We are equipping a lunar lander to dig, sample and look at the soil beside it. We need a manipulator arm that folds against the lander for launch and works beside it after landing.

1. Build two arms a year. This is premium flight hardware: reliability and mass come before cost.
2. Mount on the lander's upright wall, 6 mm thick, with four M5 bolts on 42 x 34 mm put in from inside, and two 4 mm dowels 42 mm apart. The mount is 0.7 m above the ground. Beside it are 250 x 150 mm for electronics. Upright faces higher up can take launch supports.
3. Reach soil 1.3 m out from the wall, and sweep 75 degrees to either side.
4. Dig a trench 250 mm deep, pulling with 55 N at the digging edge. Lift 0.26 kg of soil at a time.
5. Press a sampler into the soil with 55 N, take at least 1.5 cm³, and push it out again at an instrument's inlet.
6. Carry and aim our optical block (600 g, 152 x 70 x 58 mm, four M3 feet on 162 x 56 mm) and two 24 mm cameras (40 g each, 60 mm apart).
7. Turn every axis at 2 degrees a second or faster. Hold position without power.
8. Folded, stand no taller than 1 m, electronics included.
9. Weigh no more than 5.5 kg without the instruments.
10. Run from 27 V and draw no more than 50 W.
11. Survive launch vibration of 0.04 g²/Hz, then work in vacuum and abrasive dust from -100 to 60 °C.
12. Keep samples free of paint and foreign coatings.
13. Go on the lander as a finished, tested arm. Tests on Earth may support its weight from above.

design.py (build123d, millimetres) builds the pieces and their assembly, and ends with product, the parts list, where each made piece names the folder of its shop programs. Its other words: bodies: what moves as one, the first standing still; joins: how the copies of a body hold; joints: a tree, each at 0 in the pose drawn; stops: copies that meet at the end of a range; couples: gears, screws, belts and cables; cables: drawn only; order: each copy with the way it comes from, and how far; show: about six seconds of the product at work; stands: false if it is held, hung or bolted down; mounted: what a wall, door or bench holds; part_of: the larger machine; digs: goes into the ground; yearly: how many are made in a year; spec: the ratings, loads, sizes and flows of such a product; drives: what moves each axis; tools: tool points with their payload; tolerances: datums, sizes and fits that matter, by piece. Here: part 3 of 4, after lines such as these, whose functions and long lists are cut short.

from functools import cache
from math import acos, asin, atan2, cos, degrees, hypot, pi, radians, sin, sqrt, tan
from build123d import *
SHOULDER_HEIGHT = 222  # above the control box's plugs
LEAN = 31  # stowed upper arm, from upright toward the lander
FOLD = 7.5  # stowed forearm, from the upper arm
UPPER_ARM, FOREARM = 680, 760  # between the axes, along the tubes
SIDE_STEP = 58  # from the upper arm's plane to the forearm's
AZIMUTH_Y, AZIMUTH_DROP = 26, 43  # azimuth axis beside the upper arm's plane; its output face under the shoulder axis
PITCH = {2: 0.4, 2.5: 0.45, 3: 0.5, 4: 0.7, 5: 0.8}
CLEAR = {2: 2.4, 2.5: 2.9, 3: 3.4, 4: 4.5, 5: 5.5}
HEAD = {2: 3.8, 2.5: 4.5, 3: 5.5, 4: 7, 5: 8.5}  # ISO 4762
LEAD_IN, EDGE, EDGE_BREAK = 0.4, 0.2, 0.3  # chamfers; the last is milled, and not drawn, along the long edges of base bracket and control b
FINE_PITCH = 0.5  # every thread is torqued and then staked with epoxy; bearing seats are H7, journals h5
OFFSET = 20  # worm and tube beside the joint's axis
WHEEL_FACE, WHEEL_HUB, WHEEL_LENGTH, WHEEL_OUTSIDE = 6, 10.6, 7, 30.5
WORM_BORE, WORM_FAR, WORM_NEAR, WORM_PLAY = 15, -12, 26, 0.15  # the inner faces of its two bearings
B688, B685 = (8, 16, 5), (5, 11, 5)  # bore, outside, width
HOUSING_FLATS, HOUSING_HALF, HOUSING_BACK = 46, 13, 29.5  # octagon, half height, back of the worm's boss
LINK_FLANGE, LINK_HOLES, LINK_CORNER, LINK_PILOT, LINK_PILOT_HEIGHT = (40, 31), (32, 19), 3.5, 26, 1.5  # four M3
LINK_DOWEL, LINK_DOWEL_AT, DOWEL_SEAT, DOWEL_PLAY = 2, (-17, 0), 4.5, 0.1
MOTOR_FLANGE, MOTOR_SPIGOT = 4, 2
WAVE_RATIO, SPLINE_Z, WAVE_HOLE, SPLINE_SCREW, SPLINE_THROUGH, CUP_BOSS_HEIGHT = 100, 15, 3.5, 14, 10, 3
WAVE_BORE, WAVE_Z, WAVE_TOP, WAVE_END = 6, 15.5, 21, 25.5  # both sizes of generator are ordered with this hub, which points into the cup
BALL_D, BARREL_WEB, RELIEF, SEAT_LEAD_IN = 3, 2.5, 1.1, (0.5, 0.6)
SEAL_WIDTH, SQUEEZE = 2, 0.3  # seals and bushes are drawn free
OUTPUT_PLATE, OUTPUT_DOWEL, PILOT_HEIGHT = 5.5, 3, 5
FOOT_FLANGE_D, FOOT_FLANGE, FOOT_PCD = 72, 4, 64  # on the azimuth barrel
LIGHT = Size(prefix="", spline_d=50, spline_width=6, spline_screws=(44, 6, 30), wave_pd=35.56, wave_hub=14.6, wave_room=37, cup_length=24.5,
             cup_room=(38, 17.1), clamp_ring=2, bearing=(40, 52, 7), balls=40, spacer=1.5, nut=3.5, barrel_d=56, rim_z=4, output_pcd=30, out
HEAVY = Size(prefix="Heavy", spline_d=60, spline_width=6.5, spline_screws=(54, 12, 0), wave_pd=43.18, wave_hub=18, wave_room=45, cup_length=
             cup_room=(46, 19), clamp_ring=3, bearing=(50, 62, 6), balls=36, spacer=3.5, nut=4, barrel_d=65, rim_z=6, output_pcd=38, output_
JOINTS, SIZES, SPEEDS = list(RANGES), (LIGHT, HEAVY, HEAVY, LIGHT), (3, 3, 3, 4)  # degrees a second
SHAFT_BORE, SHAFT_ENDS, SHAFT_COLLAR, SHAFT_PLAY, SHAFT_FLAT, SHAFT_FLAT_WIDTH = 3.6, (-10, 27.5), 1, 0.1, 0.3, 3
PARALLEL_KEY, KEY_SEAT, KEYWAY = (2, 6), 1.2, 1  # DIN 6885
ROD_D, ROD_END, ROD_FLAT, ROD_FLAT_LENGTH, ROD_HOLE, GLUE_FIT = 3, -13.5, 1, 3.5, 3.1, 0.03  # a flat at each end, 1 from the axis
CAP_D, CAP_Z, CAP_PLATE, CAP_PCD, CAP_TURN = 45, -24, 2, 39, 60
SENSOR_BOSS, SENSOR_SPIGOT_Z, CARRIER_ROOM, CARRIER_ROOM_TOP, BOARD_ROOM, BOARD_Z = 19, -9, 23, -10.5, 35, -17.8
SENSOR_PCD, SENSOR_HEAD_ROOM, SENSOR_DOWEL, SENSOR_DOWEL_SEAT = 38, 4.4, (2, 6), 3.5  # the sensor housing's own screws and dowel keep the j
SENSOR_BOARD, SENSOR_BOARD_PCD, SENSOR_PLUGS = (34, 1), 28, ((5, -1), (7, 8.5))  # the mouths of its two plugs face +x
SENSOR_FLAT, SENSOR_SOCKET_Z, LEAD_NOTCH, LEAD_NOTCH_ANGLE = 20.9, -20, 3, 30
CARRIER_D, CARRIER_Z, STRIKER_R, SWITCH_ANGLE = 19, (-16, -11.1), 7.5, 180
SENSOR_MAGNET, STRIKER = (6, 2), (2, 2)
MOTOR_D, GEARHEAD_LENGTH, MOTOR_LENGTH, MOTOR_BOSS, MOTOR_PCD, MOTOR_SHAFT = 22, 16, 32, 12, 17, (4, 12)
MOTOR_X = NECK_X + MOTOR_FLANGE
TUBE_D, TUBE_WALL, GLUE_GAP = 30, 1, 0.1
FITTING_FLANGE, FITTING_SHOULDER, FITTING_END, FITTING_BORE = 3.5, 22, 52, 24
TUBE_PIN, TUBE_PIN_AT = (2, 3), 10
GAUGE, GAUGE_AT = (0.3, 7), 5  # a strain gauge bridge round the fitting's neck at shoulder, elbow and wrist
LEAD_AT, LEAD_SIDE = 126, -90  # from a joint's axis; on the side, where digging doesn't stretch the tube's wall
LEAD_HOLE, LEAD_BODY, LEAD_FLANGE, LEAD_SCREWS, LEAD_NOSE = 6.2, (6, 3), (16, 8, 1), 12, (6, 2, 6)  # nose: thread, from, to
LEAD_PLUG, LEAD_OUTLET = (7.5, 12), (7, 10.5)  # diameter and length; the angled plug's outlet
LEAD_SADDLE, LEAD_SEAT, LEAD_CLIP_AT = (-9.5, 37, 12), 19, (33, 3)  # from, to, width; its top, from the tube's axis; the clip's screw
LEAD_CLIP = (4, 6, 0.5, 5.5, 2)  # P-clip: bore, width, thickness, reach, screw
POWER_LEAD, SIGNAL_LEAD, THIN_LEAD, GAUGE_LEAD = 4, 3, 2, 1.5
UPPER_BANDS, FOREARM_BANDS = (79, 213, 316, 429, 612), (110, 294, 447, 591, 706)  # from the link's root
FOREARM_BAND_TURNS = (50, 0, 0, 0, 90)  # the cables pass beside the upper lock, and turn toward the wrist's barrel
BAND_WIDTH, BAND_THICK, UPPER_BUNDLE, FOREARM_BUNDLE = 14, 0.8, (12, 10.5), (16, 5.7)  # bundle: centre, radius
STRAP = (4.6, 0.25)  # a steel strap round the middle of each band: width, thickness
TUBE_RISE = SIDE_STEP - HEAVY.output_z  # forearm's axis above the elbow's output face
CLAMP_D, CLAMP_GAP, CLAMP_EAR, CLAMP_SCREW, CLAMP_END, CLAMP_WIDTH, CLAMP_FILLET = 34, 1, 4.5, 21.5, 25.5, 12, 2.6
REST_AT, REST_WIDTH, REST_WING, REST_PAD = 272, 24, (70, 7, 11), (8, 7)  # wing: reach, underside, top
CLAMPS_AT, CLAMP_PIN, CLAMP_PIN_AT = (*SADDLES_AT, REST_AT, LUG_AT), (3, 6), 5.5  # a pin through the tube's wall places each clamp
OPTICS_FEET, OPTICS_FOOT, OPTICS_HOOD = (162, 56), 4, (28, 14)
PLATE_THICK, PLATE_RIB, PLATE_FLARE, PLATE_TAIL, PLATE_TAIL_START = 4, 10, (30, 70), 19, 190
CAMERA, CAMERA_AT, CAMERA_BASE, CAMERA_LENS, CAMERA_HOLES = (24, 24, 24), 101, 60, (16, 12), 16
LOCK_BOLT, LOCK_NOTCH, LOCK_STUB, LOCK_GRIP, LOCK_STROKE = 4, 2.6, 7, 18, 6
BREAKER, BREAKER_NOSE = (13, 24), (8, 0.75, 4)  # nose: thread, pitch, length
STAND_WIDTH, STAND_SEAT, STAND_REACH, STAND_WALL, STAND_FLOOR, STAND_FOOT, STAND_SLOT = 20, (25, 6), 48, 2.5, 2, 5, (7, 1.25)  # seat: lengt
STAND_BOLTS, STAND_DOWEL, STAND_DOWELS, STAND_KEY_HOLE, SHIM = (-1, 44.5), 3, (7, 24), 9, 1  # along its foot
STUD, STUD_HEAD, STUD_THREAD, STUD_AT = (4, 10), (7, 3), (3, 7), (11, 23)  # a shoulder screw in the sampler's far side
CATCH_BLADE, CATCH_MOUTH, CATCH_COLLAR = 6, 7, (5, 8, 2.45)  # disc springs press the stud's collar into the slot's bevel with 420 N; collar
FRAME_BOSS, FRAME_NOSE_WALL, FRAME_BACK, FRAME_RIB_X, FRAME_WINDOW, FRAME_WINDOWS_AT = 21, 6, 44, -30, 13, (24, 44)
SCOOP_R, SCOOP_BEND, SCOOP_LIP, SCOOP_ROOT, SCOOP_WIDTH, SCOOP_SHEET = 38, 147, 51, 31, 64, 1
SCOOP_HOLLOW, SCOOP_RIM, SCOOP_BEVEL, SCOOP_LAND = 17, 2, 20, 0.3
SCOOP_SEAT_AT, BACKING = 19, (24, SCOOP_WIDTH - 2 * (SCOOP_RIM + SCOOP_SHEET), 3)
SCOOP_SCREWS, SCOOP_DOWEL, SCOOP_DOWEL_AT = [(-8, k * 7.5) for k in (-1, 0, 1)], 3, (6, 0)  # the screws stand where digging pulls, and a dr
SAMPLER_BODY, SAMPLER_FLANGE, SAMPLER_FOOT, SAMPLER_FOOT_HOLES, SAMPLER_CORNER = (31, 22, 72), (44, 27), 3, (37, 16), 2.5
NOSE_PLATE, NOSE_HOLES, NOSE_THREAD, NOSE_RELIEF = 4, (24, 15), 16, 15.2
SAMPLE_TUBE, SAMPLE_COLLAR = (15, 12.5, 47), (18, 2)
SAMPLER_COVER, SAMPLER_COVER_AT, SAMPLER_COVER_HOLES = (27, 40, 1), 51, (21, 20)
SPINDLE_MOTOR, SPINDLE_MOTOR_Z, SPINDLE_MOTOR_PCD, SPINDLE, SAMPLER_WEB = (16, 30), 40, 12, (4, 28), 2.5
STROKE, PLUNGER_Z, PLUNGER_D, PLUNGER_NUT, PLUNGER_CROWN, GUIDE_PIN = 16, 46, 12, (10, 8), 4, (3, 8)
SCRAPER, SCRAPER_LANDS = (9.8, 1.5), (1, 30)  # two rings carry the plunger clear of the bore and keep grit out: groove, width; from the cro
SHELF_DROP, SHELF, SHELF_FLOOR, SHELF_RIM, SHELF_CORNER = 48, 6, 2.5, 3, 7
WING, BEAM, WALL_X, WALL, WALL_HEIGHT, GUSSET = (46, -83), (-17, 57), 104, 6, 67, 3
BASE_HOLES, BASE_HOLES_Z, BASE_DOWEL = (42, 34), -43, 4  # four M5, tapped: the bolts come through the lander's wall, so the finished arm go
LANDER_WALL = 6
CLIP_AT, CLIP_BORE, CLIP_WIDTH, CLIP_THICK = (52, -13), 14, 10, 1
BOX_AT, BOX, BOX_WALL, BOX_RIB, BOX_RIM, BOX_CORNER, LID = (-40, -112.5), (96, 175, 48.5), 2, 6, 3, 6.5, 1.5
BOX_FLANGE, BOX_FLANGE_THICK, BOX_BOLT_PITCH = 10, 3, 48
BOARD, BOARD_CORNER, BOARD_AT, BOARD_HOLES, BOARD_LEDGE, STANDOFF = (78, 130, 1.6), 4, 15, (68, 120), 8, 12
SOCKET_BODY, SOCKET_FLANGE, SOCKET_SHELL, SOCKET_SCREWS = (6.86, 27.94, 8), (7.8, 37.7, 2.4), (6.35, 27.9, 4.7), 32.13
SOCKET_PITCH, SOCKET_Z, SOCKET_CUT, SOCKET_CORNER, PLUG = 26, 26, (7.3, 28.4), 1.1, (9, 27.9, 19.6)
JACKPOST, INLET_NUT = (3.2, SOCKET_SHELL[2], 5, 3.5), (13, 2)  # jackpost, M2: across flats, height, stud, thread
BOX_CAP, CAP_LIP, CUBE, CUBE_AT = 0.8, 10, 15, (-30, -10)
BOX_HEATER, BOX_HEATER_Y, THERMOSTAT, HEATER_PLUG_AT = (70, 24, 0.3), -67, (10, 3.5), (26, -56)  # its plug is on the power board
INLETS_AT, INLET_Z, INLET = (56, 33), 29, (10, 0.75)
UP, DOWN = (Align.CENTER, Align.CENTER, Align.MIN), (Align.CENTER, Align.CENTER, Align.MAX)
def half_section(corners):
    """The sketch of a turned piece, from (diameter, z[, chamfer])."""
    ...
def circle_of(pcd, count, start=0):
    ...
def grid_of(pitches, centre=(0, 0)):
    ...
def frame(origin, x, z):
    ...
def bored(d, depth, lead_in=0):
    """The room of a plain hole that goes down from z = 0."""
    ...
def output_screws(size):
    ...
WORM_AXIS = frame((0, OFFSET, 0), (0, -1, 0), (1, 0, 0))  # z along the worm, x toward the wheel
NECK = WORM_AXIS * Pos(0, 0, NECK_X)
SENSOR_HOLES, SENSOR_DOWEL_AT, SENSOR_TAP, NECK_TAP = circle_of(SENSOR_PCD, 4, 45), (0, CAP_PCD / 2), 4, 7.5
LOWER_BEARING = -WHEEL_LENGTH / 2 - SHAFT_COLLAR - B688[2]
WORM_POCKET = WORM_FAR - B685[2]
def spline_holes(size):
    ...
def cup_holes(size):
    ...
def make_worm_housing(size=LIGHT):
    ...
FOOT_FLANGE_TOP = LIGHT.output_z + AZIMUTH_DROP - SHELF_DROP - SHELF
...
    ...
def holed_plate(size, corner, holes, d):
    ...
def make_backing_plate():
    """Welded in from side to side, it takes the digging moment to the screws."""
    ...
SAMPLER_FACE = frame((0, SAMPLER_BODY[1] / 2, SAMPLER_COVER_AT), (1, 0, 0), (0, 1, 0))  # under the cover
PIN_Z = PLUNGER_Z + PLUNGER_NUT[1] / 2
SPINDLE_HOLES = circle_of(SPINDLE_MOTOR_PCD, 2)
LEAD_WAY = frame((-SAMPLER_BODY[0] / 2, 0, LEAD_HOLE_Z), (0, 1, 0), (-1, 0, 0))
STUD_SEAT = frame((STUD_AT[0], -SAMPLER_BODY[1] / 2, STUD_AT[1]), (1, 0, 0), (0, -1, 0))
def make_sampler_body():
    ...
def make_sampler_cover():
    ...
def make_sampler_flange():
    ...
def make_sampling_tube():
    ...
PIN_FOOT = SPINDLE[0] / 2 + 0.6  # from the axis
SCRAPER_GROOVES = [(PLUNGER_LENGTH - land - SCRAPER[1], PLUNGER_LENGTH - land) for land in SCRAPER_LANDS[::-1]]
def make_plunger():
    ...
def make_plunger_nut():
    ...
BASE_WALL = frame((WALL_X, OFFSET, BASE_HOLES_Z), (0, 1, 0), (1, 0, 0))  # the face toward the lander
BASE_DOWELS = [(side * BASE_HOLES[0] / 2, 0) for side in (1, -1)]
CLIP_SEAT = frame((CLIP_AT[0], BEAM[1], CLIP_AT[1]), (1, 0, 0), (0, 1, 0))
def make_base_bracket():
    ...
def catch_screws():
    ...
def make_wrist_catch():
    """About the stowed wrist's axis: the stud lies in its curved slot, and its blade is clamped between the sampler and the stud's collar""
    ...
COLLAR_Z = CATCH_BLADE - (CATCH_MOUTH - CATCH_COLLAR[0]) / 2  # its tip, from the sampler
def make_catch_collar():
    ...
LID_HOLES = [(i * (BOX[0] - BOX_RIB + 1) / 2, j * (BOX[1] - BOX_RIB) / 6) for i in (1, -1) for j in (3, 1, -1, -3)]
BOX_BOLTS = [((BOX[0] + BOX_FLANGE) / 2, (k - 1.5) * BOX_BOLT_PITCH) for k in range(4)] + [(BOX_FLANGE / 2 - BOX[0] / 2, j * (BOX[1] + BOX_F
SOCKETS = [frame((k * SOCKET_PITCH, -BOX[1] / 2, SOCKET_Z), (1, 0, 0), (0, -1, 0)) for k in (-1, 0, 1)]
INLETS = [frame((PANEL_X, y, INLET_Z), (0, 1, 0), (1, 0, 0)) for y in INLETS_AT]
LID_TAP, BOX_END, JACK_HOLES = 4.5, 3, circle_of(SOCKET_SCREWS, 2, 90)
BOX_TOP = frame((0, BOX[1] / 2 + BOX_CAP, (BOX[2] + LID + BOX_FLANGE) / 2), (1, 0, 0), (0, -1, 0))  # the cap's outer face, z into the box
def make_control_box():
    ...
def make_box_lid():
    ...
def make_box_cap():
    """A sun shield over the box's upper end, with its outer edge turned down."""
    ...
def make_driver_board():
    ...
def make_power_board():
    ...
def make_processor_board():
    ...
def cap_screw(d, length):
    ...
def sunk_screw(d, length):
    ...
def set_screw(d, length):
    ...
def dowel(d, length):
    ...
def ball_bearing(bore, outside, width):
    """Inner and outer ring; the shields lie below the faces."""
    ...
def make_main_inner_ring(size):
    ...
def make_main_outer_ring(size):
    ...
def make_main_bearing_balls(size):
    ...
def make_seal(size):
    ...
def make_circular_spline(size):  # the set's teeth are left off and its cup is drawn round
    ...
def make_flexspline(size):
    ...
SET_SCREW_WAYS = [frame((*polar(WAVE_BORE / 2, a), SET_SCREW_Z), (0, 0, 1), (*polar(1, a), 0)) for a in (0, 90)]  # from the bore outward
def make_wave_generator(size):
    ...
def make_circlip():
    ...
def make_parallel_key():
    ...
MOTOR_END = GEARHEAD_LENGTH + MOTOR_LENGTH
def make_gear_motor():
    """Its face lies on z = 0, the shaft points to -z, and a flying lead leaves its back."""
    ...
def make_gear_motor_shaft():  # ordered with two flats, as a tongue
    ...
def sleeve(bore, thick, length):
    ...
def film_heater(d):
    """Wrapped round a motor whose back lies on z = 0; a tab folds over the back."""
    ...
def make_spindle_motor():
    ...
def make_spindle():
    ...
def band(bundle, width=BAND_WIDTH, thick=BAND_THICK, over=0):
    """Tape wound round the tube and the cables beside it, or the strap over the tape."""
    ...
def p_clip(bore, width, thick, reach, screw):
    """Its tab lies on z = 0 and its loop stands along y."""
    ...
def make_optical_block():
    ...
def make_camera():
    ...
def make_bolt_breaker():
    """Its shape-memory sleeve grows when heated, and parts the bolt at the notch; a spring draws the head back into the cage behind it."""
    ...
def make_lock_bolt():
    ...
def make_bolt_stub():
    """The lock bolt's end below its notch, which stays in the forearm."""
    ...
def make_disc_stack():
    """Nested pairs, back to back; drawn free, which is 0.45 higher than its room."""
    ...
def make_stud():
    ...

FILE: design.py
def hexagon_post(d, across, height, stud, depth):
    with BuildPart() as post:
        with BuildSketch():
            RegularPolygon(across / 2, 6, major_radius=False)
        extrude(amount=height)
        Cylinder(d / 2, stud, align=DOWN)
        with Locations((0, 0, height)):
            add(bored(d, depth), mode=Mode.SUBTRACT)
    return post.part


def d_shell(less):
    """The Micro-D's keyed outline, so much smaller than its socket's shell."""
    with BuildSketch() as shell:
        Trapezoid(SOCKET_SHELL[1] - less, SOCKET_SHELL[0] - less, 80, rotation=90)
        fillet(shell.vertices(), 1.5)
    return shell.sketch


def make_socket():
    with BuildPart() as socket:
        add(holed_plate(SOCKET_FLANGE, 1, JACK_HOLES, CLEAR[2]))
        with BuildSketch():
            RectangleRounded(*SOCKET_BODY[:2], SOCKET_CORNER)
        extrude(amount=-SOCKET_BODY[2])
        with BuildSketch(Plane.XY.offset(SOCKET_FLANGE[2])):
            add(d_shell(0))
            add(d_shell(1.4), mode=Mode.SUBTRACT)
        extrude(amount=SOCKET_SHELL[2])
    return socket.part


def make_plug():
    with BuildPart() as plug:
        with Locations((0, 0, JACKPOST[1])):
            add(holed_plate(SOCKET_FLANGE, 1, JACK_HOLES, CLEAR[2]))
        with BuildSketch(Plane.XY.offset(JACKPOST[1])):
            RectangleRounded(*PLUG[:2], 2)
        extrude(amount=PLUG[2] - JACKPOST[1])
        extrude(Pos(0, 0, EDGE) * d_shell(1.55), JACKPOST[1], dir=(0, 0, 1))
    return plug.part


def make_lead_socket():
    (body, depth), (length, width, thick), (screw, _, end) = LEAD_BODY, LEAD_FLANGE, LEAD_NOSE
    with BuildPart() as socket:
        revolve(half_section([(0, -depth), (body, -depth, LEAD_IN), (body, 0), (screw, thick), (screw, end, EDGE), (0, end)]), Axis.Z)
        with BuildSketch() as flange:
            Polygon((length / 2, width / 4), (0, width / 2), (-length / 2, width / 4), (-length / 2, -width / 4), (0, -width / 2), (length / 2, -width / 4), align=None)
            fillet(flange.vertices(), 1.5)
            with Locations(LEAD_HOLES):
                Circle(1.1, mode=Mode.SUBTRACT)
        extrude(amount=thick)
        extrude(Pos(0, 0, end - 3) * keyed(4.4), 3, dir=(0, 0, 1), mode=Mode.SUBTRACT)
    return socket.part


def keyed(d):
    with BuildSketch() as nose:
        Circle(d / 2)
        with Locations((0.4 * d, 0)):
            Rectangle(d, d, align=(Align.MIN, Align.CENTER), mode=Mode.SUBTRACT)
    return nose.sketch


def lead_plug(angled=False):
    """The angled one's outlet points along x."""
    (d, length), (screw, start, end), (reach, height) = LEAD_PLUG, LEAD_NOSE, LEAD_OUTLET
    with BuildPart() as plug:
        revolve(half_section([(screw, start), (d, start, EDGE), (d, end + 1.5, LEAD_IN), (screw, end + 1.5), (screw - 1, length), (0, length), (0, end + EDGE), (screw, end + EDGE)]), Axis.Z)
        extrude(Pos(0, 0, end - 2.5) * keyed(4.3), 3, dir=(0, 0, 1))
        if angled:
            with Locations(frame((-screw / 2, 0, height), (0, 1, 0), (1, 0, 0))):
                add(dowel(screw - 0.4, screw / 2 + reach))
    return plug.part


def make_inlet():
    d, end = INLET[0], -BOX_WALL - INLET_NUT[1]
    return turned([(0, end), (d, end, EDGE), (d, 0), (d + 6, 0), (d + 6, 2, LEAD_IN), (d + 2, 2), (d + 2, 10, LEAD_IN), (d - 1, 10), (d - 1, 4), (0, 4)])


def make_inlet_nut():
    with BuildPart() as nut:
        with BuildSketch():
            RegularPolygon(INLET_NUT[0] / 2, 6, major_radius=False)
            Circle(INLET[0] / 2, mode=Mode.SUBTRACT)
        extrude(amount=-INLET_NUT[1])
    return nut.part


def notch_bush(lead):
    with BuildPart() as bush:
        with BuildSketch(Plane.YZ.offset(-0.5)):
            Rectangle(LEAD_NOTCH + SQUEEZE, LEAD_NOTCH + SQUEEZE)
            if lead:
                Circle(lead / 2, mode=Mode.SUBTRACT)
        extrude(amount=(BOARD_ROOM - CAP_D) / 2 + 1)
    return bush.part


def make_scraper():
    bore, width = SCRAPER
    with BuildPart() as ring:
        revolve(half_section([(bore, 0), (SAMPLE_TUBE[1] - 0.1, 0), (SAMPLE_TUBE[1] + EDGE, width), (bore, width)]), Axis.Z)  # its lip faces the soil
        with Locations(Location((bore / 2, 0, width / 2), (60, 0, 0))):  # the scarf, where it opens to go on
            Box(bore / 2, 0.1, bore / 2, mode=Mode.SUBTRACT)
    return ring.part


def make_box_heater():
    with BuildPart() as heater:
        Box(*BOX_HEATER, align=UP)
        Cylinder(THERMOSTAT[0] / 2, THERMOSTAT[1], align=UP)
    return heater.part


def make_mirror_cube():
    with BuildPart() as cube:
        Box(CUBE, CUBE, CUBE, align=DOWN)
        chamfer(cube.edges(), 0.3)
    return cube.part


def make_bumper():
    return turned([(0, 0), (REST_PAD[0], 0), (REST_PAD[0], REST_PAD[1], 1), (0, REST_PAD[1])])


# ---- Places ----
X, Y, Z = Vector(1, 0, 0), Vector(0, 1, 0), Vector(0, 0, 1)
FLIP = Rot(180, 0, 0)
ARM = Pos(0, 0, SHOULDER_HEIGHT) * Rot(0, LEAN, 0)  # z along the upper arm, x toward the lander
ELBOW = ARM * frame((2 * OFFSET, 0, UPPER_ARM), -Z, Y)
FORE = ELBOW * Pos(0, 0, SIDE_STEP) * Rot(0, 0, FOLD)  # x along the forearm, y outward
WRIST = FORE * frame((FOREARM, -OFFSET, 0), -X, -Z)
TOOL = WRIST * Pos(0, 0, LIGHT.output_z) * Rot(0, 0, FOLD - 90)
TURRET = Pos(0, AZIMUTH_Y, SHOULDER_HEIGHT - AZIMUTH_DROP)
BRACKET = FORE * Pos(0, 0, -TUBE_RISE)
BASE = Pos(0, AZIMUTH_Y, SHOULDER_HEIGHT - SHELF_DROP)
CONTROL = frame((WALL_X, BOX_AT[0], SHOULDER_HEIGHT + BOX_AT[1]), -Y, -X)
UPPER_TUBE, FOREARM_TUBE = ARM * Pos(OFFSET, 0, 0), FORE * frame((0, 0, 0), -Y, X)
PLATE, SAMPLER = FORE * OPTICS_PLACE, TOOL * SAMPLER_PLACE

HOUSINGS = [TURRET * Pos(0, 0, -LIGHT.output_z), ARM * frame((0, 0, 0), Z, Y), ELBOW, WRIST]
OUTPUTS = [face * Pos(0, 0, -size.output_z) for face, size in zip((TURRET * TURRET_FOOT, TURRET * TURRET_OUTPUT, BRACKET, TOOL), SIZES)]
RODS = [output * Rot(0, 0, 180) for output in OUTPUTS]
WORMS = [housing * WORM_AXIS for housing in HOUSINGS]
MOTORS = [worm * Pos(0, 0, MOTOR_X) for worm in WORMS]
FITTINGS = [MOTORS[1], MOTORS[2], BRACKET * BRACKET_END, MOTORS[3]]
CLAMPS = [FORE * frame((at, 0, 0), Z, -X) for at in CLAMPS_AT]
CAPS = [clamp * Rot(0, 0, 180) for clamp in CLAMPS]
STANDS = [CAPS[0] * RIDGE_SEAT, CLAMPS[3] * CONE_SEAT]
SOLES = [stand * STAND_SOLE for stand in STANDS]
CATCH = frame((WRIST.position.X, (SAMPLER * STUD_SEAT).position.Y + CATCH_BLADE, WRIST.position.Z), X, -Y)
TUBES = ((UPPER_TUBE, UPPER_ENDS, UPPER_LEADS), (FOREARM_TUBE, FOREARM_ENDS, FOREARM_LEADS))
TUBE_PINS = [tube * on_tube(z, angle, TUBE_D / 2 - TUBE_PIN[1]) for tube, ends, _ in TUBES for z, angle, _ in tube_pins(ends)]
LEAD_SADDLES = [tube * on_tube(z, angle, LEAD_SEAT) * Rot(0, 0, 180 * (z > LEAD_AT)) for tube, _, leads in TUBES for z, angle, _ in leads]  # each points toward its link's middle
LEAD_WAYS = [MOTORS[0] * CAN_WAY, *LEAD_SADDLES, SAMPLER * LEAD_WAY]  # of the four joints' motors and the sampler's
LEAD_PLUGS = [*LEAD_WAYS[:4], LEAD_WAYS[4] * Rot(0, 0, 90)]
LEAD_CLIPS = [*(saddle * Pos(LEAD_CLIP_AT) * Rot(0, 0, 90) for saddle in LEAD_SADDLES), TOOL * frame_clip()]
UPPER_WRAPS, FOREARM_WRAPS = [UPPER_TUBE * Pos(0, 0, z) for z in UPPER_BANDS], [FOREARM_TUBE * Pos(0, 0, z) * Rot(0, 0, turn) for z, turn in zip(FOREARM_BANDS, FOREARM_BAND_TURNS)]
SENSOR_WAYS, GAUGED = [housing * SENSOR_WAY for housing in HOUSINGS], MOTORS[1:]
BOARDS = [CONTROL * Pos(0, BOARD_AT, BOARD_LEDGE + k * (BOARD[2] + STANDOFF)) for k in range(3)]
JACKPOSTS = [CONTROL * socket * Pos(*p, SOCKET_FLANGE[2]) for socket in SOCKETS for p in JACK_HOLES]
SCOOP, CLIP = TOOL * SCOOP_PLACE, BASE * CLIP_SEAT


def each(places, *spots):
    return [place * spot for place in places for spot in spots]


def level(*heights):
    return [Pos(0, 0, z) for z in heights]

def spots(points, z, turn=Pos()):
    return [Pos(*p, z) * turn for p in points]


def per_joint(frames, inside=lambda size: [Pos()], only=None):
    """The places inside(size) in each actuator, or in those of one size only."""
    return [place * spot for place, size in zip(frames, SIZES) if only in (None, size) for spot in inside(size)]


if __name__ == "__main__":
    inner_688, outer_688 = ball_bearing(*B688)
    inner_685, outer_685 = ball_bearing(*B685)
    shaft_bearings = each(HOUSINGS, *level(WHEEL_LENGTH / 2, LOWER_BEARING))

    def copies(piece, places):
        return [place * piece for place in places]

    def sized(make, size, frames, inside=lambda size: [Pos()]):
        return copies(make(size), per_joint(frames, inside, size))

    def main_bearings(size):
        return level(size.lower_bearing, size.upper_bearing)

    def spacers(size):
        return level(size.web_top, size.upper_bearing - size.spacer)

    def cup_screws(size):
        return spots(cup_holes(size), size.clamp_z, FLIP)

    assembly = Compound(children=[
        BASE * make_base_bracket(),  # Base bracket-1
        *copies(dowel(BASE_DOWEL, 12), each([BASE * BASE_WALL], *spots(BASE_DOWELS, -WALL))),  # Base dowel
        *copies(cap_screw(5, 12), each([BASE * BASE_WALL], *spots(grid_of(BASE_HOLES), LANDER_WALL))),  # Base bolt
        *sized(make_worm_housing, LIGHT, HOUSINGS),  # Worm housing
        *sized(make_worm_housing, HEAVY, HOUSINGS),  # Heavy worm housing
        *copies(dowel(LINK_DOWEL, 12), each(HOUSINGS, NECK * Pos(*LINK_DOWEL_AT, -DOWEL_SEAT))),  # Link dowel
        *copies(make_input_shaft(), HOUSINGS),  # Input shaft
        *copies(inner_688, shaft_bearings),  # Shaft bearing inner ring
        *copies(outer_688, shaft_bearings),  # Shaft bearing outer ring
        *copies(make_worm_wheel(), HOUSINGS),  # Worm wheel
        *copies(make_parallel_key(), each(HOUSINGS, frame((B688[0] / 2 - KEY_SEAT, 0, 0), Z, X))),  # Wheel key
        *sized(make_wave_generator, LIGHT, HOUSINGS),  # Wave generator
        *sized(make_wave_generator, HEAVY, HOUSINGS),  # Heavy wave generator
        *copies(set_screw(3, 4), each(HOUSINGS, *(way * Pos(0, 0, 4 - SHAFT_FLAT) for way in SET_SCREW_WAYS))),  # Set screw
        *copies(make_circlip(), each(HOUSINGS, *level(WAVE_END))),  # Generator circlip
        *copies(make_worm(), WORMS),  # Worm
        *copies(inner_685, each(WORMS, *level(WORM_POCKET))),  # Worm tail bearing inner ring
        *copies(outer_685, each(WORMS, *level(WORM_POCKET))),  # Worm tail bearing outer ring
        *copies(inner_688, each(WORMS, *level(WORM_NEAR))),  # Worm bearing inner ring
        *copies(outer_688, each(WORMS, *level(WORM_NEAR))),  # Worm bearing outer ring
        *copies(make_motor_flange(), each(HOUSINGS, NECK)),  # Motor flange
        *copies(make_gear_motor(), per_joint(MOTORS, only=LIGHT)),  # Gear motor
        *copies(make_gear_motor(), per_joint(MOTORS, only=HEAVY)),  # Heavy gear motor
        *copies(make_gear_motor_shaft(), per_joint(MOTORS, only=LIGHT)),  # Gear motor shaft
        *copies(make_gear_motor_shaft(), per_joint(MOTORS, only=HEAVY)),  # Heavy gear motor shaft
        *copies(cap_screw(2, 5), each(MOTORS, *spots(MOTOR_HOLES, MOTOR_HEAD_SEAT - MOTOR_FLANGE, FLIP))),  # Motor screw
        *copies(film_heater(MOTOR_D), each(MOTORS, *level(MOTOR_END))),  # Motor heater
        *sized(make_circular_spline, LIGHT, HOUSINGS),  # Circular spline
        *sized(make_circular_spline, HEAVY, HOUSINGS),  # Heavy circular spline
        HOUSINGS[0] * make_azimuth_barrel(),  # Azimuth barrel-1
        HOUSINGS[3] * make_barrel(),  # Barrel-1
        *sized(make_barrel, HEAVY, HOUSINGS),  # Heavy barrel
        *copies(sunk_screw(3, SPLINE_SCREW), per_joint(HOUSINGS, lambda size: spots(spline_holes(size), size.web_top))),  # Spline screw
        *sized(make_outer_spacer, LIGHT, HOUSINGS, spacers),  # Outer spacer
        *sized(make_outer_spacer, HEAVY, HOUSINGS, spacers),  # Heavy outer spacer
        *sized(make_main_outer_ring, LIGHT, HOUSINGS, main_bearings),  # Main bearing outer ring
        *sized(make_main_outer_ring, HEAVY, HOUSINGS, main_bearings),  # Heavy main bearing outer ring
        *sized(make_main_bearing_balls, LIGHT, HOUSINGS, main_bearings),  # Main bearing balls
        *sized(make_main_bearing_balls, HEAVY, HOUSINGS, main_bearings),  # Heavy main bearing balls
        *sized(make_main_inner_ring, LIGHT, HOUSINGS, main_bearings),  # Main bearing inner ring
        *sized(make_main_inner_ring, HEAVY, HOUSINGS, main_bearings),  # Heavy main bearing inner ring
        *sized(make_inner_spacer, LIGHT, OUTPUTS, lambda size: spacers(size)[1:]),  # Inner spacer
        *sized(make_inner_spacer, HEAVY, OUTPUTS, lambda size: spacers(size)[1:]),  # Heavy inner spacer
        *sized(make_output_hub, LIGHT, OUTPUTS),  # Output hub
        *sized(make_output_hub, HEAVY, OUTPUTS),  # Heavy output hub
        *sized(make_flexspline, LIGHT, OUTPUTS),  # Flexspline
        *sized(make_flexspline, HEAVY, OUTPUTS),  # Heavy flexspline
        *sized(make_cup_clamp, LIGHT, RODS),  # Cup clamp
        *sized(make_cup_clamp, HEAVY, RODS),  # Heavy cup clamp
        *copies(cap_screw(LIGHT.cup_screw, 10), per_joint(OUTPUTS, cup_screws, LIGHT)),  # Cup screw
        *copies(cap_screw(HEAVY.cup_screw, 12), per_joint(OUTPUTS, cup_screws, HEAVY)),  # Heavy cup screw
        *sized(make_ring_nut, LIGHT, OUTPUTS),  # Ring nut
        *sized(make_ring_nut, HEAVY, OUTPUTS),  # Heavy ring nut
        *sized(make_retainer, LIGHT, HOUSINGS),  # Bearing retainer
        *sized(make_retainer, HEAVY, HOUSINGS),  # Heavy bearing retainer
        *sized(make_seal, LIGHT, HOUSINGS, lambda size: level(size.seal_z)),  # Dust seal
        *sized(make_seal, HEAVY, HOUSINGS, lambda size: level(size.seal_z)),  # Heavy dust seal
        *copies(dowel(OUTPUT_DOWEL, 8), per_joint(OUTPUTS, lambda size: [Pos(size.output_pcd / 2, 0, size.output_z - DOWEL_SEAT)])),  # Output dowel
        *copies(cap_screw(4, 10), per_joint(OUTPUTS, lambda size: spots(output_screws(size), size.output_z + OUTPUT_PLATE))),  # Output screw
        *sized(make_sensor_rod, LIGHT, RODS),  # Sensor rod
        *sized(make_sensor_rod, HEAVY, RODS),  # Heavy sensor rod
        *copies(set_screw(2, 3), per_joint(RODS, lambda size: [rod_screw_way(size) * Pos(0, 0, ROD_FLAT + 3 - size.cup_bore / 2)])),  # Rod screw
        RODS[0] * make_magnet_carrier(0),  # Azimuth magnet carrier-1
        RODS[1] * make_magnet_carrier(1),  # Shoulder magnet carrier-1
        RODS[2] * make_magnet_carrier(2),  # Elbow magnet carrier-1
        RODS[3] * make_magnet_carrier(3),  # Wrist magnet carrier-1
        *copies(dowel(*SENSOR_MAGNET), each(OUTPUTS, *level(CARRIER_Z[0]))),  # Encoder magnet
        *copies(dowel(*STRIKER), [rod * spot for j, rod in enumerate(RODS) for spot in spots(strikers(j), CARRIER_Z[0])]),  # Limit magnet
        *copies(make_sensor_housing(), HOUSINGS),  # Sensor housing
        *copies(dowel(*SENSOR_DOWEL), each(HOUSINGS, Pos(*SENSOR_DOWEL_AT, -HOUSING_HALF - SENSOR_DOWEL_SEAT))),  # Sensor dowel
        *copies(cap_screw(2, 8), each(HOUSINGS, *spots(SENSOR_HOLES, BOARD_Z, FLIP))),  # Sensor screw
        *copies(make_sensor_board(), each(HOUSINGS, *level(BOARD_Z - SENSOR_BOARD[1]))),  # Encoder board
        *copies(cap_screw(2, 4), each(HOUSINGS, *spots(SENSOR_BOARD_HOLES, BOARD_Z - SENSOR_BOARD[1], FLIP))),  # Encoder screw
        *copies(make_lead_socket(), SENSOR_WAYS),  # Sensor socket
        *copies(lead_plug(), SENSOR_WAYS),  # Sensor plug
        *copies(notch_bush(GAUGE_LEAD), each(HOUSINGS[1:], NOTCH_WAY)),  # Encoder bush
        HOUSINGS[0] * NOTCH_WAY * notch_bush(0),  # Blind bush-1
        *copies(make_end_cap(), each(HOUSINGS, Pos(0, 0, CAP_Z) * Rot(0, 0, 2 * CAP_TURN) * FLIP)),  # End cap
        *copies(sunk_screw(2, 6), each(HOUSINGS, *spots(CAP_HOLES, CAP_Z - CAP_PLATE, FLIP))),  # End cap screw
        MOTORS[0] * make_motor_can(),  # Motor can-1
        *copies(cap_screw(3, 14), each(MOTORS, *spots(grid_of(LINK_HOLES), FITTING_FLANGE))),  # Link screw
        *copies(cap_screw(3, 10), each([BASE], *spots(FOOT_HOLES, 0))),  # Foot screw
        HOUSINGS[0] * Pos(*FOOT_DOWEL_AT, FOOT_FLANGE_TOP - FOOT_FLANGE) * dowel(OUTPUT_DOWEL, 8),  # Foot dowel-1
        TURRET * make_turret(),  # Turret-1
        *copies(make_tube_fitting(), FITTINGS),  # Tube fitting
        UPPER_TUBE * make_upper_tube(),  # Upper tube-1
        FOREARM_TUBE * make_forearm_tube(),  # Forearm tube-1
        *copies(dowel(*TUBE_PIN), TUBE_PINS),  # Tube pin
        *copies(sleeve(TUBE_D + GLUE_FIT, *GAUGE), each(GAUGED, *level(GAUGE_AT))),  # Strain gauge
        *copies(make_lead_saddle(), LEAD_SADDLES),  # Lead saddle
        BRACKET * make_elbow_bracket(),  # Elbow bracket-1
        FITTINGS[2] * Pos(*LINK_DOWEL_AT, -DOWEL_SEAT) * dowel(LINK_DOWEL, 8),  # Bracket dowel-1
        *copies(cap_screw(3, 8), each(FITTINGS[2:3], *spots(grid_of(LINK_HOLES), FITTING_FLANGE))),  # Bracket screw
        *copies(make_instrument_saddle(), CLAMPS[:2]),  # Instrument saddle
        CLAMPS[2] * make_stow_rest(),  # Stow rest-1
        CLAMPS[2] * frame((-SIDE_STEP, REST_WING[1], 0), X, -Y) * make_bumper(),  # Bumper-1
        CLAMPS[3] * make_lock_lug(),  # Lock lug-1
        *copies(dowel(*CLAMP_PIN), each(CLAMPS, CLAMP_PIN_WAY * Pos(0, 0, -CLAMP_PIN[1]))),  # Clamp pin
        CAPS[0] * make_lock_cap(),  # Lock cap-1
        *copies(make_clamp_cap(), CAPS[1:]),  # Clamp cap
        *copies(cap_screw(3, 10), each(CLAMPS, *(screw * Pos(0, 0, CLAMP_GAP + CLAMP_EAR) for screw in CLAMP_SCREWS))),  # Clamp screw
        PLATE * make_instrument_plate(),  # Instrument plate-1
        *copies(sunk_screw(3, 8), each([PLATE], *spots(PLATE_SCREWS, PLATE_THICK))),  # Plate screw
        PLATE * Pos(0, 0, PLATE_THICK) * make_optical_block(),  # Optical block-1
        *copies(cap_screw(3, 8), each([PLATE], *spots(grid_of(OPTICS_FEET), PLATE_THICK + OPTICS_FOOT))),  # Optics screw
        *copies(make_camera(), each([PLATE], *spots(CAMERAS, PLATE_THICK))),  # Camera
        *copies(cap_screw(2.5, 8), each([PLATE], *spots(CAMERA_SCREWS, 0, FLIP))),  # Camera screw
        TOOL * make_tool_frame(),  # Tool frame-1
        SCOOP * make_scoop_back(),  # Scoop back-1
        *copies(make_scoop_side(), [SCOOP * frame((0, y, 0), X, -Y) for y in (SCOOP_WIDTH / 2 - SCOOP_RIM, SCOOP_RIM + SCOOP_SHEET - SCOOP_WIDTH / 2)]),  # Scoop side
        TOOL * SCOOP_SEAT * Pos(0, 0, SCOOP_SHEET) * make_backing_plate(),  # Backing plate-1
        *copies(cap_screw(3, 10), each([TOOL * SCOOP_SEAT], *spots(SCOOP_SCREWS, SCOOP_SHEET + BACKING[2]))),  # Scoop screw
        TOOL * SCOOP_SEAT * Pos(*SCOOP_DOWEL_AT, -FRAME_NOSE_WALL) * dowel(SCOOP_DOWEL, 10),  # Scoop dowel-1
        SAMPLER * make_sampler_body(),  # Sampler body-1
        *copies(cap_screw(3, 8), each([SAMPLER], *spots(grid_of(SAMPLER_FOOT_HOLES), SAMPLER_FOOT))),  # Sampler screw
        SAMPLER * Pos(0, 0, SPINDLE_MOTOR_Z) * make_spindle_motor(),  # Spindle motor-1
        SAMPLER * Pos(0, 0, SPINDLE_MOTOR_Z) * make_spindle(),  # Spindle-1
        SAMPLER * Pos(0, 0, SPINDLE_MOTOR_Z - SPINDLE_MOTOR[1]) * FLIP * film_heater(SPINDLE_MOTOR[0]),  # Sampler heater-1
        *copies(cap_screw(2, 6), each([SAMPLER], *spots(SPINDLE_HOLES, SPINDLE_MOTOR_Z + SAMPLER_WEB))),  # Spindle motor screw
        SAMPLER * Pos(0, 0, PLUNGER_Z) * make_plunger(),  # Plunger-1
        SAMPLER * Pos(0, 0, PLUNGER_Z) * make_plunger_nut(),  # Plunger nut-1
        *copies(make_scraper(), each([SAMPLER], *level(*(PLUNGER_Z + low for low, _ in SCRAPER_GROOVES)))),  # Scraper
        SAMPLER * frame((0, PIN_FOOT, PIN_Z), X, Y) * dowel(*GUIDE_PIN),  # Guide pin-1
        SAMPLER * SAMPLER_FACE * make_sampler_cover(),  # Sampler cover-1
        *copies(cap_screw(2, 4), each([SAMPLER * SAMPLER_FACE], *spots(grid_of(SAMPLER_COVER_HOLES), SAMPLER_COVER[2]))),  # Cover screw
        SAMPLER * Pos(0, 0, SAMPLER_BODY[2]) * make_sampler_flange(),  # Sampler flange-1
        *copies(cap_screw(2.5, 8), each([SAMPLER], *spots(grid_of(NOSE_HOLES), SAMPLER_BODY[2] + NOSE_PLATE))),  # Flange screw
        SAMPLER * Pos(0, 0, SAMPLER_BODY[2] + NOSE_PLATE) * make_sampling_tube(),  # Sampling tube-1
        *copies(make_lead_socket(), LEAD_WAYS),  # Lead socket
        *copies(cap_screw(2, 4), each(SENSOR_WAYS + LEAD_WAYS, *spots(LEAD_HOLES, LEAD_FLANGE[2]))),  # Socket screw
        LEAD_PLUGS[0] * lead_plug(),  # Lead plug-1
        *copies(lead_plug(angled=True), LEAD_PLUGS[1:]),  # Angled lead plug
        *copies(p_clip(*LEAD_CLIP), LEAD_CLIPS[:3]),  # Lead clip
        LEAD_CLIPS[3] * p_clip(SIGNAL_LEAD, *LEAD_CLIP[1:]),  # Sampler clip-1
        *copies(cap_screw(2, 4), each(LEAD_CLIPS, *level(2 * LEAD_CLIP[2]))),  # Lead clip screw
        CONTROL * make_control_box(),  # Control box-1
        *copies(cap_screw(4, 10), each([CONTROL], *spots(BOX_BOLTS, BOX_FLANGE_THICK))),  # Box bolt
        CONTROL * Pos(0, BOX_HEATER_Y, BOX_WALL) * make_box_heater(),  # Box heater-1
        BOARDS[0] * make_driver_board(),  # Driver board-1
        BOARDS[1] * make_power_board(),  # Power board-1
        BOARDS[2] * make_processor_board(),  # Processor board-1
        *copies(hexagon_post(3, HEAD[3], STANDOFF, 6, 6), each(BOARDS[:2], *spots(grid_of(BOARD_HOLES), BOARD[2]))),  # Standoff
        *copies(cap_screw(3, 6), each(BOARDS[2:], *spots(grid_of(BOARD_HOLES), BOARD[2]))),  # Board screw
        *copies(make_socket(), each([CONTROL], *SOCKETS)),  # Socket
        *copies(hexagon_post(2, *JACKPOST), JACKPOSTS),  # Jackpost
        *copies(make_plug(), each(each([CONTROL], *SOCKETS), *level(SOCKET_FLANGE[2]))),  # Plug
        *copies(cap_screw(2, 5), each(JACKPOSTS, *level(JACKPOST[1] + SOCKET_FLANGE[2]))),  # Plug screw
        *copies(make_inlet(), each([CONTROL], *INLETS)),  # Inlet
        *copies(make_inlet_nut(), each(each([CONTROL], *INLETS), *level(-BOX_WALL))),  # Inlet nut
        CONTROL * Pos(0, 0, BOX[2]) * make_box_lid(),  # Box lid-1
        *copies(cap_screw(2.5, 5), each([CONTROL], *spots(LID_HOLES, BOX[2] + LID))),  # Lid screw
        CONTROL * BOX_TOP * make_box_cap(),  # Box cap-1
        CONTROL * BOX_TOP * Pos(CUBE_AT) * make_mirror_cube(),  # Mirror cube-1
        STANDS[0] * make_upper_lock_stand(),  # Upper lock stand-1
        STANDS[1] * make_lower_lock_stand(),  # Lower lock stand-1
        *copies(make_stand_shim(), SOLES),  # Stand shim
        *copies(dowel(STAND_DOWEL, 10), each(SOLES, *(Pos(x, 0, -STAND_FOOT) for x in STAND_DOWELS))),  # Stand dowel
        *copies(cap_screw(4, 12), each(SOLES, *(Pos(x, 0, SHIM + LANDER_WALL) for x in STAND_BOLTS))),  # Stand bolt
        *copies(make_bolt_breaker(), STANDS),  # Bolt breaker
        *copies(make_lock_bolt(), STANDS),  # Lock bolt
        *copies(make_bolt_stub(), STANDS),  # Bolt stub
        CATCH * make_wrist_catch(),  # Wrist catch-1
        *copies(sunk_screw(3, 10), each([CATCH], *catch_screws())),  # Catch screw
        SAMPLER * STUD_SEAT * make_stud(),  # Catch stud-1
        SAMPLER * STUD_SEAT * Pos(0, 0, COLLAR_Z) * make_catch_collar(),  # Catch collar-1
        SAMPLER * STUD_SEAT * Pos(0, 0, COLLAR_Z + CATCH_COLLAR[2]) * make_disc_stack(),  # Catch spring-1
        CLIP * p_clip(CLIP_BORE, CLIP_WIDTH, CLIP_THICK, CLIP_BORE, 3),  # Harness clip-1
        CLIP * Pos(0, 0, 2 * CLIP_THICK) * cap_screw(3, 5),  # Clip screw-1
        *copies(band(UPPER_BUNDLE), UPPER_WRAPS),  # Upper arm band
        *copies(band(FOREARM_BUNDLE), FOREARM_WRAPS),  # Forearm band
        *copies(band(UPPER_BUNDLE, *STRAP, BAND_THICK), UPPER_WRAPS),  # Upper arm strap
        *copies(band(FOREARM_BUNDLE, *STRAP, BAND_THICK), FOREARM_WRAPS),  # Forearm strap
    ])


# ---- Product ----
def point(place, *xyz):
    return [round(v, 3) for v in (place * Pos(*xyz)).position]


def way(place, direction=Z):
    return [round(v, 6) for v in (place * Pos(Vector(direction).normalized())).position - place.position]


def named(name, count=1, first=0):
    return [f"{name}-{first + k + 1}" for k in range(count)]


SIZED = ("Worm housing", "Wave generator", "Gear motor", "Gear motor shaft", "Circular spline", "Barrel", "Outer spacer", "Inner spacer", "Main bearing outer ring", "Main bearing balls",
         "Main bearing inner ring", "Output hub", "Flexspline", "Cup clamp", "Cup screw", "Ring nut", "Bearing retainer", "Dust seal", "Sensor rod")
PER_ACTUATOR = {"Shaft bearing inner ring": 2, "Shaft bearing outer ring": 2, "Main bearing outer ring": 2, "Main bearing balls": 2, "Main bearing inner ring": 2, "Outer spacer": 2, "Set screw": 2,
                "Encoder screw": 2, "Socket screw": 2, "Motor screw": 3, "Sensor screw": 4, "End cap screw": 4, "Link screw": 4, "Cup screw": 6}


def in_size(size, name):
    return f"{size.prefix} {name}".strip().capitalize()


def own(j, name):
    """What joint j's piece of this kind is called."""
    if name == "Magnet carrier" or name == "Barrel" and j == 0:
        return f"{JOINTS[j]} {name}".capitalize()
    if name == "Encoder bush" and j == 0:  # the azimuth has no strain gauge
        return "Blind bush"
    return in_size(SIZES[j], name) if name in SIZED else name


def count(j, name):
    return {**PER_ACTUATOR, "Spline screw": SIZES[j].spline_screws[1], "Output screw": SIZES[j].output_screws, "Limit magnet": len(strikers(j))}.get(name, 1)


def of(j, *names):
    """Joint j's copies of these pieces."""
    return [copy for name in names for copy in named(own(j, name), count(j, name), sum(count(k, name) for k in range(j) if own(k, name) == own(j, name)))]


def made(material, finish, *threads):
    return {"material": material, "finish": finish, **({"threads": list(threads)} if threads else {})}


def bought(name, material=None, finish="stainless steel", grams=None, *threads, **more):
    return {"bought": name, "finish": finish, **({"material": material, "grams": grams} if material else {}), **({"threads": list(threads)} if threads else {}), **more}


def thread(male, d, pitch, place, start, end):
    return {"male": male, "d": d, "pitch": pitch, "from": point(place, 0, 0, start), "to": point(place, 0, 0, end)}


def holes_tapped(d, points, start, end):
    return [thread(False, d, PITCH[d], Pos(*p), start, end) for p in points]


ALLOY, ALUMINIUM, TITANIUM, STAINLESS, BRONZE = "aluminium 7075-T6", "aluminium 6061-T6", "titanium grade 2", "stainless steel 303", "phosphor bronze"
BRIGHT, GOLD, DARK, BAND, CABLE = "aluminium", "#bba258 anodised", "#26272a anodised", "#6e2a22 plastic", "#623a22 plastic"  # what touches the sample has its own oxide, and no paint
SPINDLE_DRIVE = "spindle gear motor 16 mm, 24 V 2 W, with encoder, flying lead and M4 lead screw, vacuum grade"
BOLT_BREAKER = f"bolt breaker, shape-memory linear actuator {BREAKER[0]} mm, 27 V 0.9 A, with notched M4 titanium bolt for 2.4 kN, 10 N retracting spring, {LOCK_STROKE} mm stroke and position switch"
NANO = "keyed round nano connector, {} M6 x 0.5, {} ways, 1.5 A"


def made_in_size(size):
    retainer, nut = (size.retainer_thread, FINE_PITCH, Pos()), (size.bearing[0], FINE_PITCH, Pos())
    pieces = {
        "Worm housing": made(ALLOY, BRIGHT), "Sensor rod": made(BRONZE, "bronze"),
        "Barrel": made(TITANIUM, "titanium", thread(False, *retainer, size.relief[1], size.barrel_top)),
        "Output hub": made(TITANIUM, "titanium", thread(True, *nut, size.relief[1], size.output_z)),
        "Ring nut": made(STAINLESS, "stainless steel", thread(False, *nut, size.nut_z, size.barrel_top)),
        "Bearing retainer": made(ALLOY, BRIGHT, thread(True, *retainer, size.nut_z, size.barrel_top)),
        **{name: made(STAINLESS, "stainless steel") for name in ("Inner spacer", "Outer spacer", "Cup clamp")},
    }
    return {in_size(size, name): entry for name, entry in pieces.items()}


def bought_in_size(size, number, set_grams, bearing_grams, cup_screw):
    wave_set = f"strain wave reducer, cup component set {number}, high-torque type, {WAVE_RATIO} to 1, {size.rated} N m, dry film"
    pair = "thin section bearing {} x {} x {}, angular contact 30 deg, of a matched pair, 440C, dry film".format(*size.bearing)
    motor = f"brushless gear motor 22 mm, 24 V 12 W, with Hall sensors, 1.5 mN m detent, flying lead and planetary head {size.gearhead} to 1, vacuum grade"
    pieces = {
        **{f"Main bearing {part}": bought(pair, "stainless bearing steel", "ground steel", grams) for part, grams in zip(("outer ring", "inner ring", "balls"), bearing_grams)},
        "Circular spline": bought(wave_set, "stainless steel", "grey steel", set_grams[0]), "Flexspline": bought(wave_set, "stainless steel", "bright steel", set_grams[1]),
        "Wave generator": bought(wave_set, "stainless steel", "bright steel", set_grams[2], *(thread(False, 3, PITCH[3], hole, 0, (size.wave_hub - WAVE_BORE) / 2) for hole in SET_SCREW_WAYS)),
        "Gear motor": bought(motor, "stainless steel", "stainless steel", 98, *holes_tapped(2, MOTOR_HOLES, 0, 4)), "Gear motor shaft": bought(motor, "stainless steel", "stainless steel", 2),
        "Dust seal": bought("spring-energised PTFE rotary seal {} x {} x 2".format(*size.seal), "PTFE", "white plastic", 1, flexible=True),
        "Cup screw": bought(f"ISO4762 {cup_screw}", finish="blackened steel"),  # class 12.9: they carry the torque
    }
    return {in_size(size, name): entry for name, entry in pieces.items()}

made_pieces = {
    "Base bracket": made(ALLOY, BRIGHT), "Turret": made(ALLOY, BRIGHT), "Elbow bracket": made(ALLOY, BRIGHT), "Tool frame": made(ALLOY, BRIGHT),
    "Sensor housing": made(ALUMINIUM, BRIGHT), "End cap": made(ALUMINIUM, BRIGHT), "Motor flange": made(ALLOY, BRIGHT), "Motor can": made(ALLOY, BRIGHT),
    **made_in_size(LIGHT), **made_in_size(HEAVY), "Azimuth barrel": made_in_size(LIGHT)["Barrel"],
    "Input shaft": made(STAINLESS, "stainless steel"), "Worm": made("stainless steel 420", "polished steel"), "Worm wheel": made(BRONZE, "bronze"),
    **{own(j, "Magnet carrier"): made(ALUMINIUM, BRIGHT) for j in range(4)},
    "Tube fitting": made(ALLOY, BRIGHT), "Upper tube": made(ALUMINIUM, "polished aluminium"), "Forearm tube": made(ALUMINIUM, "polished aluminium"),
    **{name: made(ALLOY, BRIGHT) for name in ("Instrument saddle", "Stow rest", "Lock lug", "Clamp cap", "Lock cap", "Upper lock stand", "Lower lock stand", "Wrist catch", "Sampler body")},
    "Lead saddle": made(ALUMINIUM, BRIGHT), "Stand shim": made(ALUMINIUM, BRIGHT), "Catch collar": made(BRONZE, "bronze"),
    "Instrument plate": made(ALUMINIUM, GOLD), "Sampler cover": made(ALUMINIUM, BRIGHT),
    "Scoop back": made(TITANIUM, DARK), "Scoop side": made(TITANIUM, DARK), "Backing plate": made(TITANIUM, DARK),
    "Sampler flange": made(ALUMINIUM, BRIGHT, thread(False, NOSE_THREAD, FINE_PITCH, Pos(), 0, NOSE_PLATE)),
    "Sampling tube": made(TITANIUM, DARK, thread(True, NOSE_THREAD, FINE_PITCH, Pos(), -NOSE_PLATE, -RELIEF)),
    "Plunger": made(ALLOY, "grey anodised aluminium"), "Plunger nut": made(BRONZE, "bronze"),
    "Control box": made(ALUMINIUM, GOLD), "Box lid": made(ALUMINIUM, GOLD), "Box cap": made("aluminium 5052-H32", BRIGHT),
    **{name: made("FR4", "green") for name in ("Encoder board", "Driver board", "Power board", "Processor board")},
}
screws = {"Base bolt": "M5x12", "Motor screw": "M2x5", "Output screw": "M4x10", "Encoder screw": "M2x4", "Link screw": "M3x14", "Foot screw": "M3x10", "Bracket screw": "M3x8",
          "Clamp screw": "M3x10", "Optics screw": "M3x8", "Camera screw": "M2.5x8", "Scoop screw": "M3x10", "Sampler screw": "M3x8", "Spindle motor screw": "M2x6", "Cover screw": "M2x4",
          "Flange screw": "M2.5x8", "Box bolt": "M4x10", "Board screw": "M3x6", "Plug screw": "M2x5", "Lid screw": "M2.5x5", "Stand bolt": "M4x12", "Clip screw": "M3x5",
          "Sensor screw": "M2x8", "Socket screw": "M2x4", "Lead clip screw": "M2x4"}  # A4-80
pins = {"Base dowel": "4x12", "Output dowel": "3x8", "Foot dowel": "3x8", "Link dowel": "2x12", "Bracket dowel": "2x8", "Scoop dowel": "3x10", "Tube pin": "2x3", "Clamp pin": "3x6", "Guide pin": "3x8",
        "Sensor dowel": "2x6", "Stand dowel": "3x10"}
bought_pieces = {
    **{name: bought(f"ISO4762 {size}", **({"hosted": True} if name.endswith("bolt") else {})) for name, size in screws.items()},
    **bought_in_size(LIGHT, 14, (45, 18, 27), (15.1, 13.3, 4.9), "M4x10"), **bought_in_size(HEAVY, 17, (75, 30, 45), (15.4, 13.8, 4.5), "M5x12"),
    "Spline screw": bought("ISO10642 M3x14", finish="blackened steel"),  # class 10.9
    "End cap screw": bought("ISO10642 M2x6"), "Plate screw": bought("ISO10642 M3x8"), "Catch screw": bought("ISO10642 M3x10"), "Set screw": bought("ISO4026 M3x4"), "Rod screw": bought("ISO4026 M2x3"),
    **{name: bought(f"ISO2338 {size}") for name, size in pins.items()},
    **{f"{name} {ring} ring": bought("ball bearing {}, {} x {} x {}, shielded, 440C, C4 play, vacuum grease".format(number, *sizes), "stainless bearing steel", "ground steel", share * grams)
       for name, number, sizes, grams in (("Shaft bearing", 688, B688, 4), ("Worm bearing", 688, B688, 4), ("Worm tail bearing", 685, B685, 2)) for ring, share in (("inner", 0.25), ("outer", 0.75))},
    "Catch stud": bought("shoulder screw 4 x 10, M3, hardened stainless steel", "stainless steel", "stainless steel", 2.2, thread(True, STUD_THREAD[0], PITCH[3], Pos(), 0, -STUD_THREAD[1])),
    "Catch spring": bought("disc spring stack, three nested pairs of DIN 2093 A 8 x 4.2 x 0.4, 420 N", "stainless spring steel", "stainless steel", 0.7, flexible=True),
    "Wheel key": bought("parallel key DIN6885 A 2 x 2 x 6, stainless steel", "stainless steel", "stainless steel", 0.18),
    "Generator circlip": bought("shaft circlip DIN 471 6 x 0.7, groove 5.7 x 0.8", "stainless spring steel", "stainless steel", 0.14, flexible=True),
    "Motor heater": bought("polyimide film heater 27 V 5 W with Pt1000 thermometer and thermal cut-out (opens at 72 C), 69 x 26", "polyimide film", "#b8651b plastic", 1, flexible=True),  # wrapped on, drawn closed
    "Sampler heater": bought("polyimide film heater 27 V 3 W with Pt1000 thermometer and thermal cut-out (opens at 72 C), 50 x 26", "polyimide film", "#b8651b plastic", 0.7, flexible=True),
    "Box heater": bought("polyimide film heater 27 V 8 W, 70 x 24, with thermostat (shuts at -20 C) and thermal fuse", "polyimide film", "#b8651b plastic", 3),
    "Scraper": bought("PTFE scraper ring 9.8 x 12.5 x 1.5, scarf cut", "PTFE", "white plastic", 0.15, flexible=True),
    "Encoder magnet": bought("MAGNET 6x2", finish="nickel"), "Limit magnet": bought("MAGNET 2x2", finish="nickel"),  # magnetised across, and along
    "Strain gauge": bought("strain gauge sensor, full bridge for bending, 1000 ohm, on a polyimide strip 94 x 7, with lead and plug", "polyimide film", BAND, 0.6, flexible=True),  # wrapped on, drawn closed
    "Encoder bush": bought("split silicone cable bush, grommet 3 square, for a 1.5 mm lead", "silicone", "black rubber", 0.05, flexible=True),
    "Blind bush": bought("blind silicone bush, grommet 3 square", "silicone", "black rubber", 0.05, flexible=True),
    **{name: bought(NANO.format(kind, ways), "aluminium", "nickel", grams, thread(kind.endswith("socket"), LEAD_NOSE[0], FINE_PITCH, Pos(), *LEAD_NOSE[1:])) for name, kind, ways, grams in (
        ("Lead socket", "flange socket", 12, 1.4), ("Lead plug", "plug", 12, 1.2), ("Angled lead plug", "angled plug", 12, 1.6), ("Sensor socket", "flange socket", 7, 1.4), ("Sensor plug", "plug", 7, 1.2))},
    **{name: bought(f"P-clip {d} mm, band 6 wide, PTFE-lined aluminium, M2", "aluminium", BRIGHT, 0.3) for name, d in (("Lead clip", POWER_LEAD), ("Sampler clip", SIGNAL_LEAD))},
    "Bumper": bought("silicone bumper 8 x 7", "silicone", "grey rubber", 0.4),
    "Mirror cube": bought("alignment mirror cube 15 mm", "glass", "chrome", 7.4),
    "Optical block": bought("optical block of the infrared spectrometer, 27 V 4 W", "aluminium", GOLD, 600),
    "Camera": bought("stereo camera head 24 mm, 5 V 0.5 W", "aluminium", GOLD, 40, *holes_tapped(2.5, circle_of(CAMERA_HOLES, 2, 90), 0, 5)),
    "Spindle motor": bought(SPINDLE_DRIVE, "stainless steel", "stainless steel", 28, *holes_tapped(2, SPINDLE_HOLES, -4, 0)),
    "Spindle": bought(SPINDLE_DRIVE, "stainless steel", "stainless steel", 3, thread(True, SPINDLE[0], PITCH[4], Pos(), 2, SPINDLE[1])),
    "Standoff": bought("hexagon board spacer M3 x 12 with stud, aluminium", "aluminium", BRIGHT, 0.8, thread(True, 3, PITCH[3], Pos(), -0.75, -6), *holes_tapped(3, [(0, 0)], STANDOFF, STANDOFF - 6)),
    "Socket": bought("Micro-D panel socket, 37 ways, 3 A", "aluminium", "nickel", 5), "Plug": bought("Micro-D plug with backshell, 37 ways, 3 A", "aluminium", "nickel", 9),
    "Inlet": bought("round panel connector M10 x 0.75, 8 ways, 3 A each", "aluminium", "nickel", 4, thread(True, *INLET, Pos(), 0, -BOX_WALL - INLET_NUT[1])),
    "Inlet nut": bought("panel nut M10 x 0.75, 13 across flats, 2 thick", "stainless steel", "stainless steel", 1, thread(False, *INLET, Pos(), 0, -INLET_NUT[1])),
    "Jackpost": bought("connector jackpost M2 x 4.7 with stud", "stainless steel", "stainless steel", 0.4, thread(True, 2, PITCH[2], Pos(), 0, -JACKPOST[2]),
                       *holes_tapped(2, [(0, 0)], JACKPOST[1], JACKPOST[1] - JACKPOST[3])),
    "Bolt breaker": bought(BOLT_BREAKER, "titanium", "titanium", 20, thread(True, *BREAKER_NOSE[:2], Pos(), STAND_SEAT[1] - BREAKER_NOSE[2], STAND_SEAT[1])),
    "Lock bolt": bought(BOLT_BREAKER, "titanium", "titanium", 1.6), "Bolt stub": bought(BOLT_BREAKER, "titanium", "titanium", 0.4, thread(True, LOCK_BOLT, PITCH[LOCK_BOLT], Pos(), 0, -LOCK_STUB)),
    "Harness clip": bought("P-clip 14 mm, band 10 wide, PTFE-lined aluminium, M3", "aluminium", BRIGHT, 2.5),
    **{name: bought("polyimide tape 14 mm, wound", "polyimide tape", BAND, 1.7, flexible=True) for name in ("Upper arm band", "Forearm band")},
    **{name: bought("stainless cable tie 4.6 x 0.25", "stainless steel", "stainless steel", 1.2, flexible=True) for name in ("Upper arm strap", "Forearm strap")},  # drawn closed, without its lock
}


LEAD_SCREWS_OF = [named("Socket screw", 2, 2 * (len(JOINTS) + k)) for k in range(len(LEAD_WAYS))]
LEAD_PLUG_NAMES, LEAD_CLIP_NAMES = ["Lead plug-1", *named("Angled lead plug", 4)], [*named("Lead clip", 3), "Sampler clip-1"]


def lead_end(k):
    """Socket, plug and clip of a motor's cable."""
    return [f"Lead socket-{k + 1}", *LEAD_SCREWS_OF[k], LEAD_PLUG_NAMES[k], *([LEAD_CLIP_NAMES[k - 1], f"Lead clip screw-{k}"] if k else [])]


def stator(j):
    return [*of(j, "Barrel", "Worm housing", "Link dowel", "Shaft bearing outer ring", "Worm tail bearing outer ring", "Worm bearing outer ring", "Motor flange", "Gear motor", "Motor screw", "Motor heater",
                "Circular spline", "Spline screw", "Outer spacer", "Main bearing outer ring", "Main bearing balls", "Bearing retainer", "Dust seal", "Sensor housing", "Sensor dowel", "Sensor screw",
                "Encoder board", "Encoder screw", "Sensor socket", "Socket screw", "Sensor plug", "Encoder bush", "End cap", "End cap screw", "Link screw"), *lead_end(j)]


def output(j):
    return of(j, "Output hub", "Main bearing inner ring", "Inner spacer", "Flexspline", "Cup clamp", "Cup screw", "Ring nut", "Output dowel", "Output screw", "Sensor rod", "Rod screw", "Magnet carrier",
              "Encoder magnet", "Limit magnet")


LINKS = ("base", "turret", "upper arm", "forearm", "tool")
HOUSED_IN = ("base", "upper arm", "upper arm", "forearm")
CLAMPED, CLAMP_CAPS = [*named("Instrument saddle", 2), "Stow rest-1", "Lock lug-1"], ["Lock cap-1", *named("Clamp cap", 3)]
MOTOR_COVERS, LOCKS = ("Motor can-1", "Tube fitting-1", "Tube fitting-2", "Tube fitting-4"), ("upper", "lower")
LOCK_STANDS = [f"{name} lock stand-1".capitalize() for name in LOCKS]
bodies = {
    "base": ["Base bracket-1", *stator(0)],
    "turret": ["Turret-1", *output(0), *output(1)],
    "upper arm": ["Upper tube-1", *stator(1), *stator(2), *named("Tube fitting", 2), *named("Tube pin", 4), *named("Strain gauge", 2), *named("Lead saddle", 2), *named("Upper arm band", 5),
                  *named("Upper arm strap", 5)],
    "forearm": ["Forearm tube-1", *output(2), *stator(3), "Elbow bracket-1", "Bracket dowel-1", *named("Bracket screw", 4), *named("Tube fitting", 2, 2), *named("Tube pin", 4, 4), "Strain gauge-3",
                "Lead saddle-3", *named("Forearm band", 5), *named("Forearm strap", 5), *CLAMPED, "Bumper-1", *named("Clamp pin", 4), *CLAMP_CAPS, *named("Clamp screw", 8), *named("Bolt stub", 2), "Instrument plate-1",
                *named("Plate screw", len(PLATE_SCREWS)), "Optical block-1", *named("Optics screw", 4), *named("Camera", 2), *named("Camera screw", 4)],
    "tool": ["Tool frame-1", *output(3), "Scoop back-1", *named("Scoop side", 2), "Backing plate-1", *named("Scoop screw", 3), "Scoop dowel-1", "Sampler body-1", *named("Sampler screw", 4),
             "Spindle motor-1", "Sampler heater-1", *named("Spindle motor screw", 2), "Sampler cover-1", *named("Cover screw", 4), "Sampler flange-1", *named("Flange screw", 4), "Sampling tube-1",
             *lead_end(4), "Catch stud-1", "Catch collar-1", "Catch spring-1"],
    "plunger": ["Plunger-1", "Plunger nut-1", "Guide pin-1", *named("Scraper", 2)], "spindle": ["Spindle-1"], "upper lock bolt": ["Lock bolt-1"], "lower lock bolt": ["Lock bolt-2"],
    **{f"{joint} wheel": of(j, "Input shaft", "Shaft bearing inner ring", "Worm wheel", "Wheel key", "Wave generator", "Set screw", "Generator circlip") for j, joint in enumerate(JOINTS)},
    **{f"{joint} worm": of(j, "Worm", "Worm tail bearing inner ring", "Worm bearing inner ring", "Gear motor shaft") for j, joint in enumerate(JOINTS)},
}
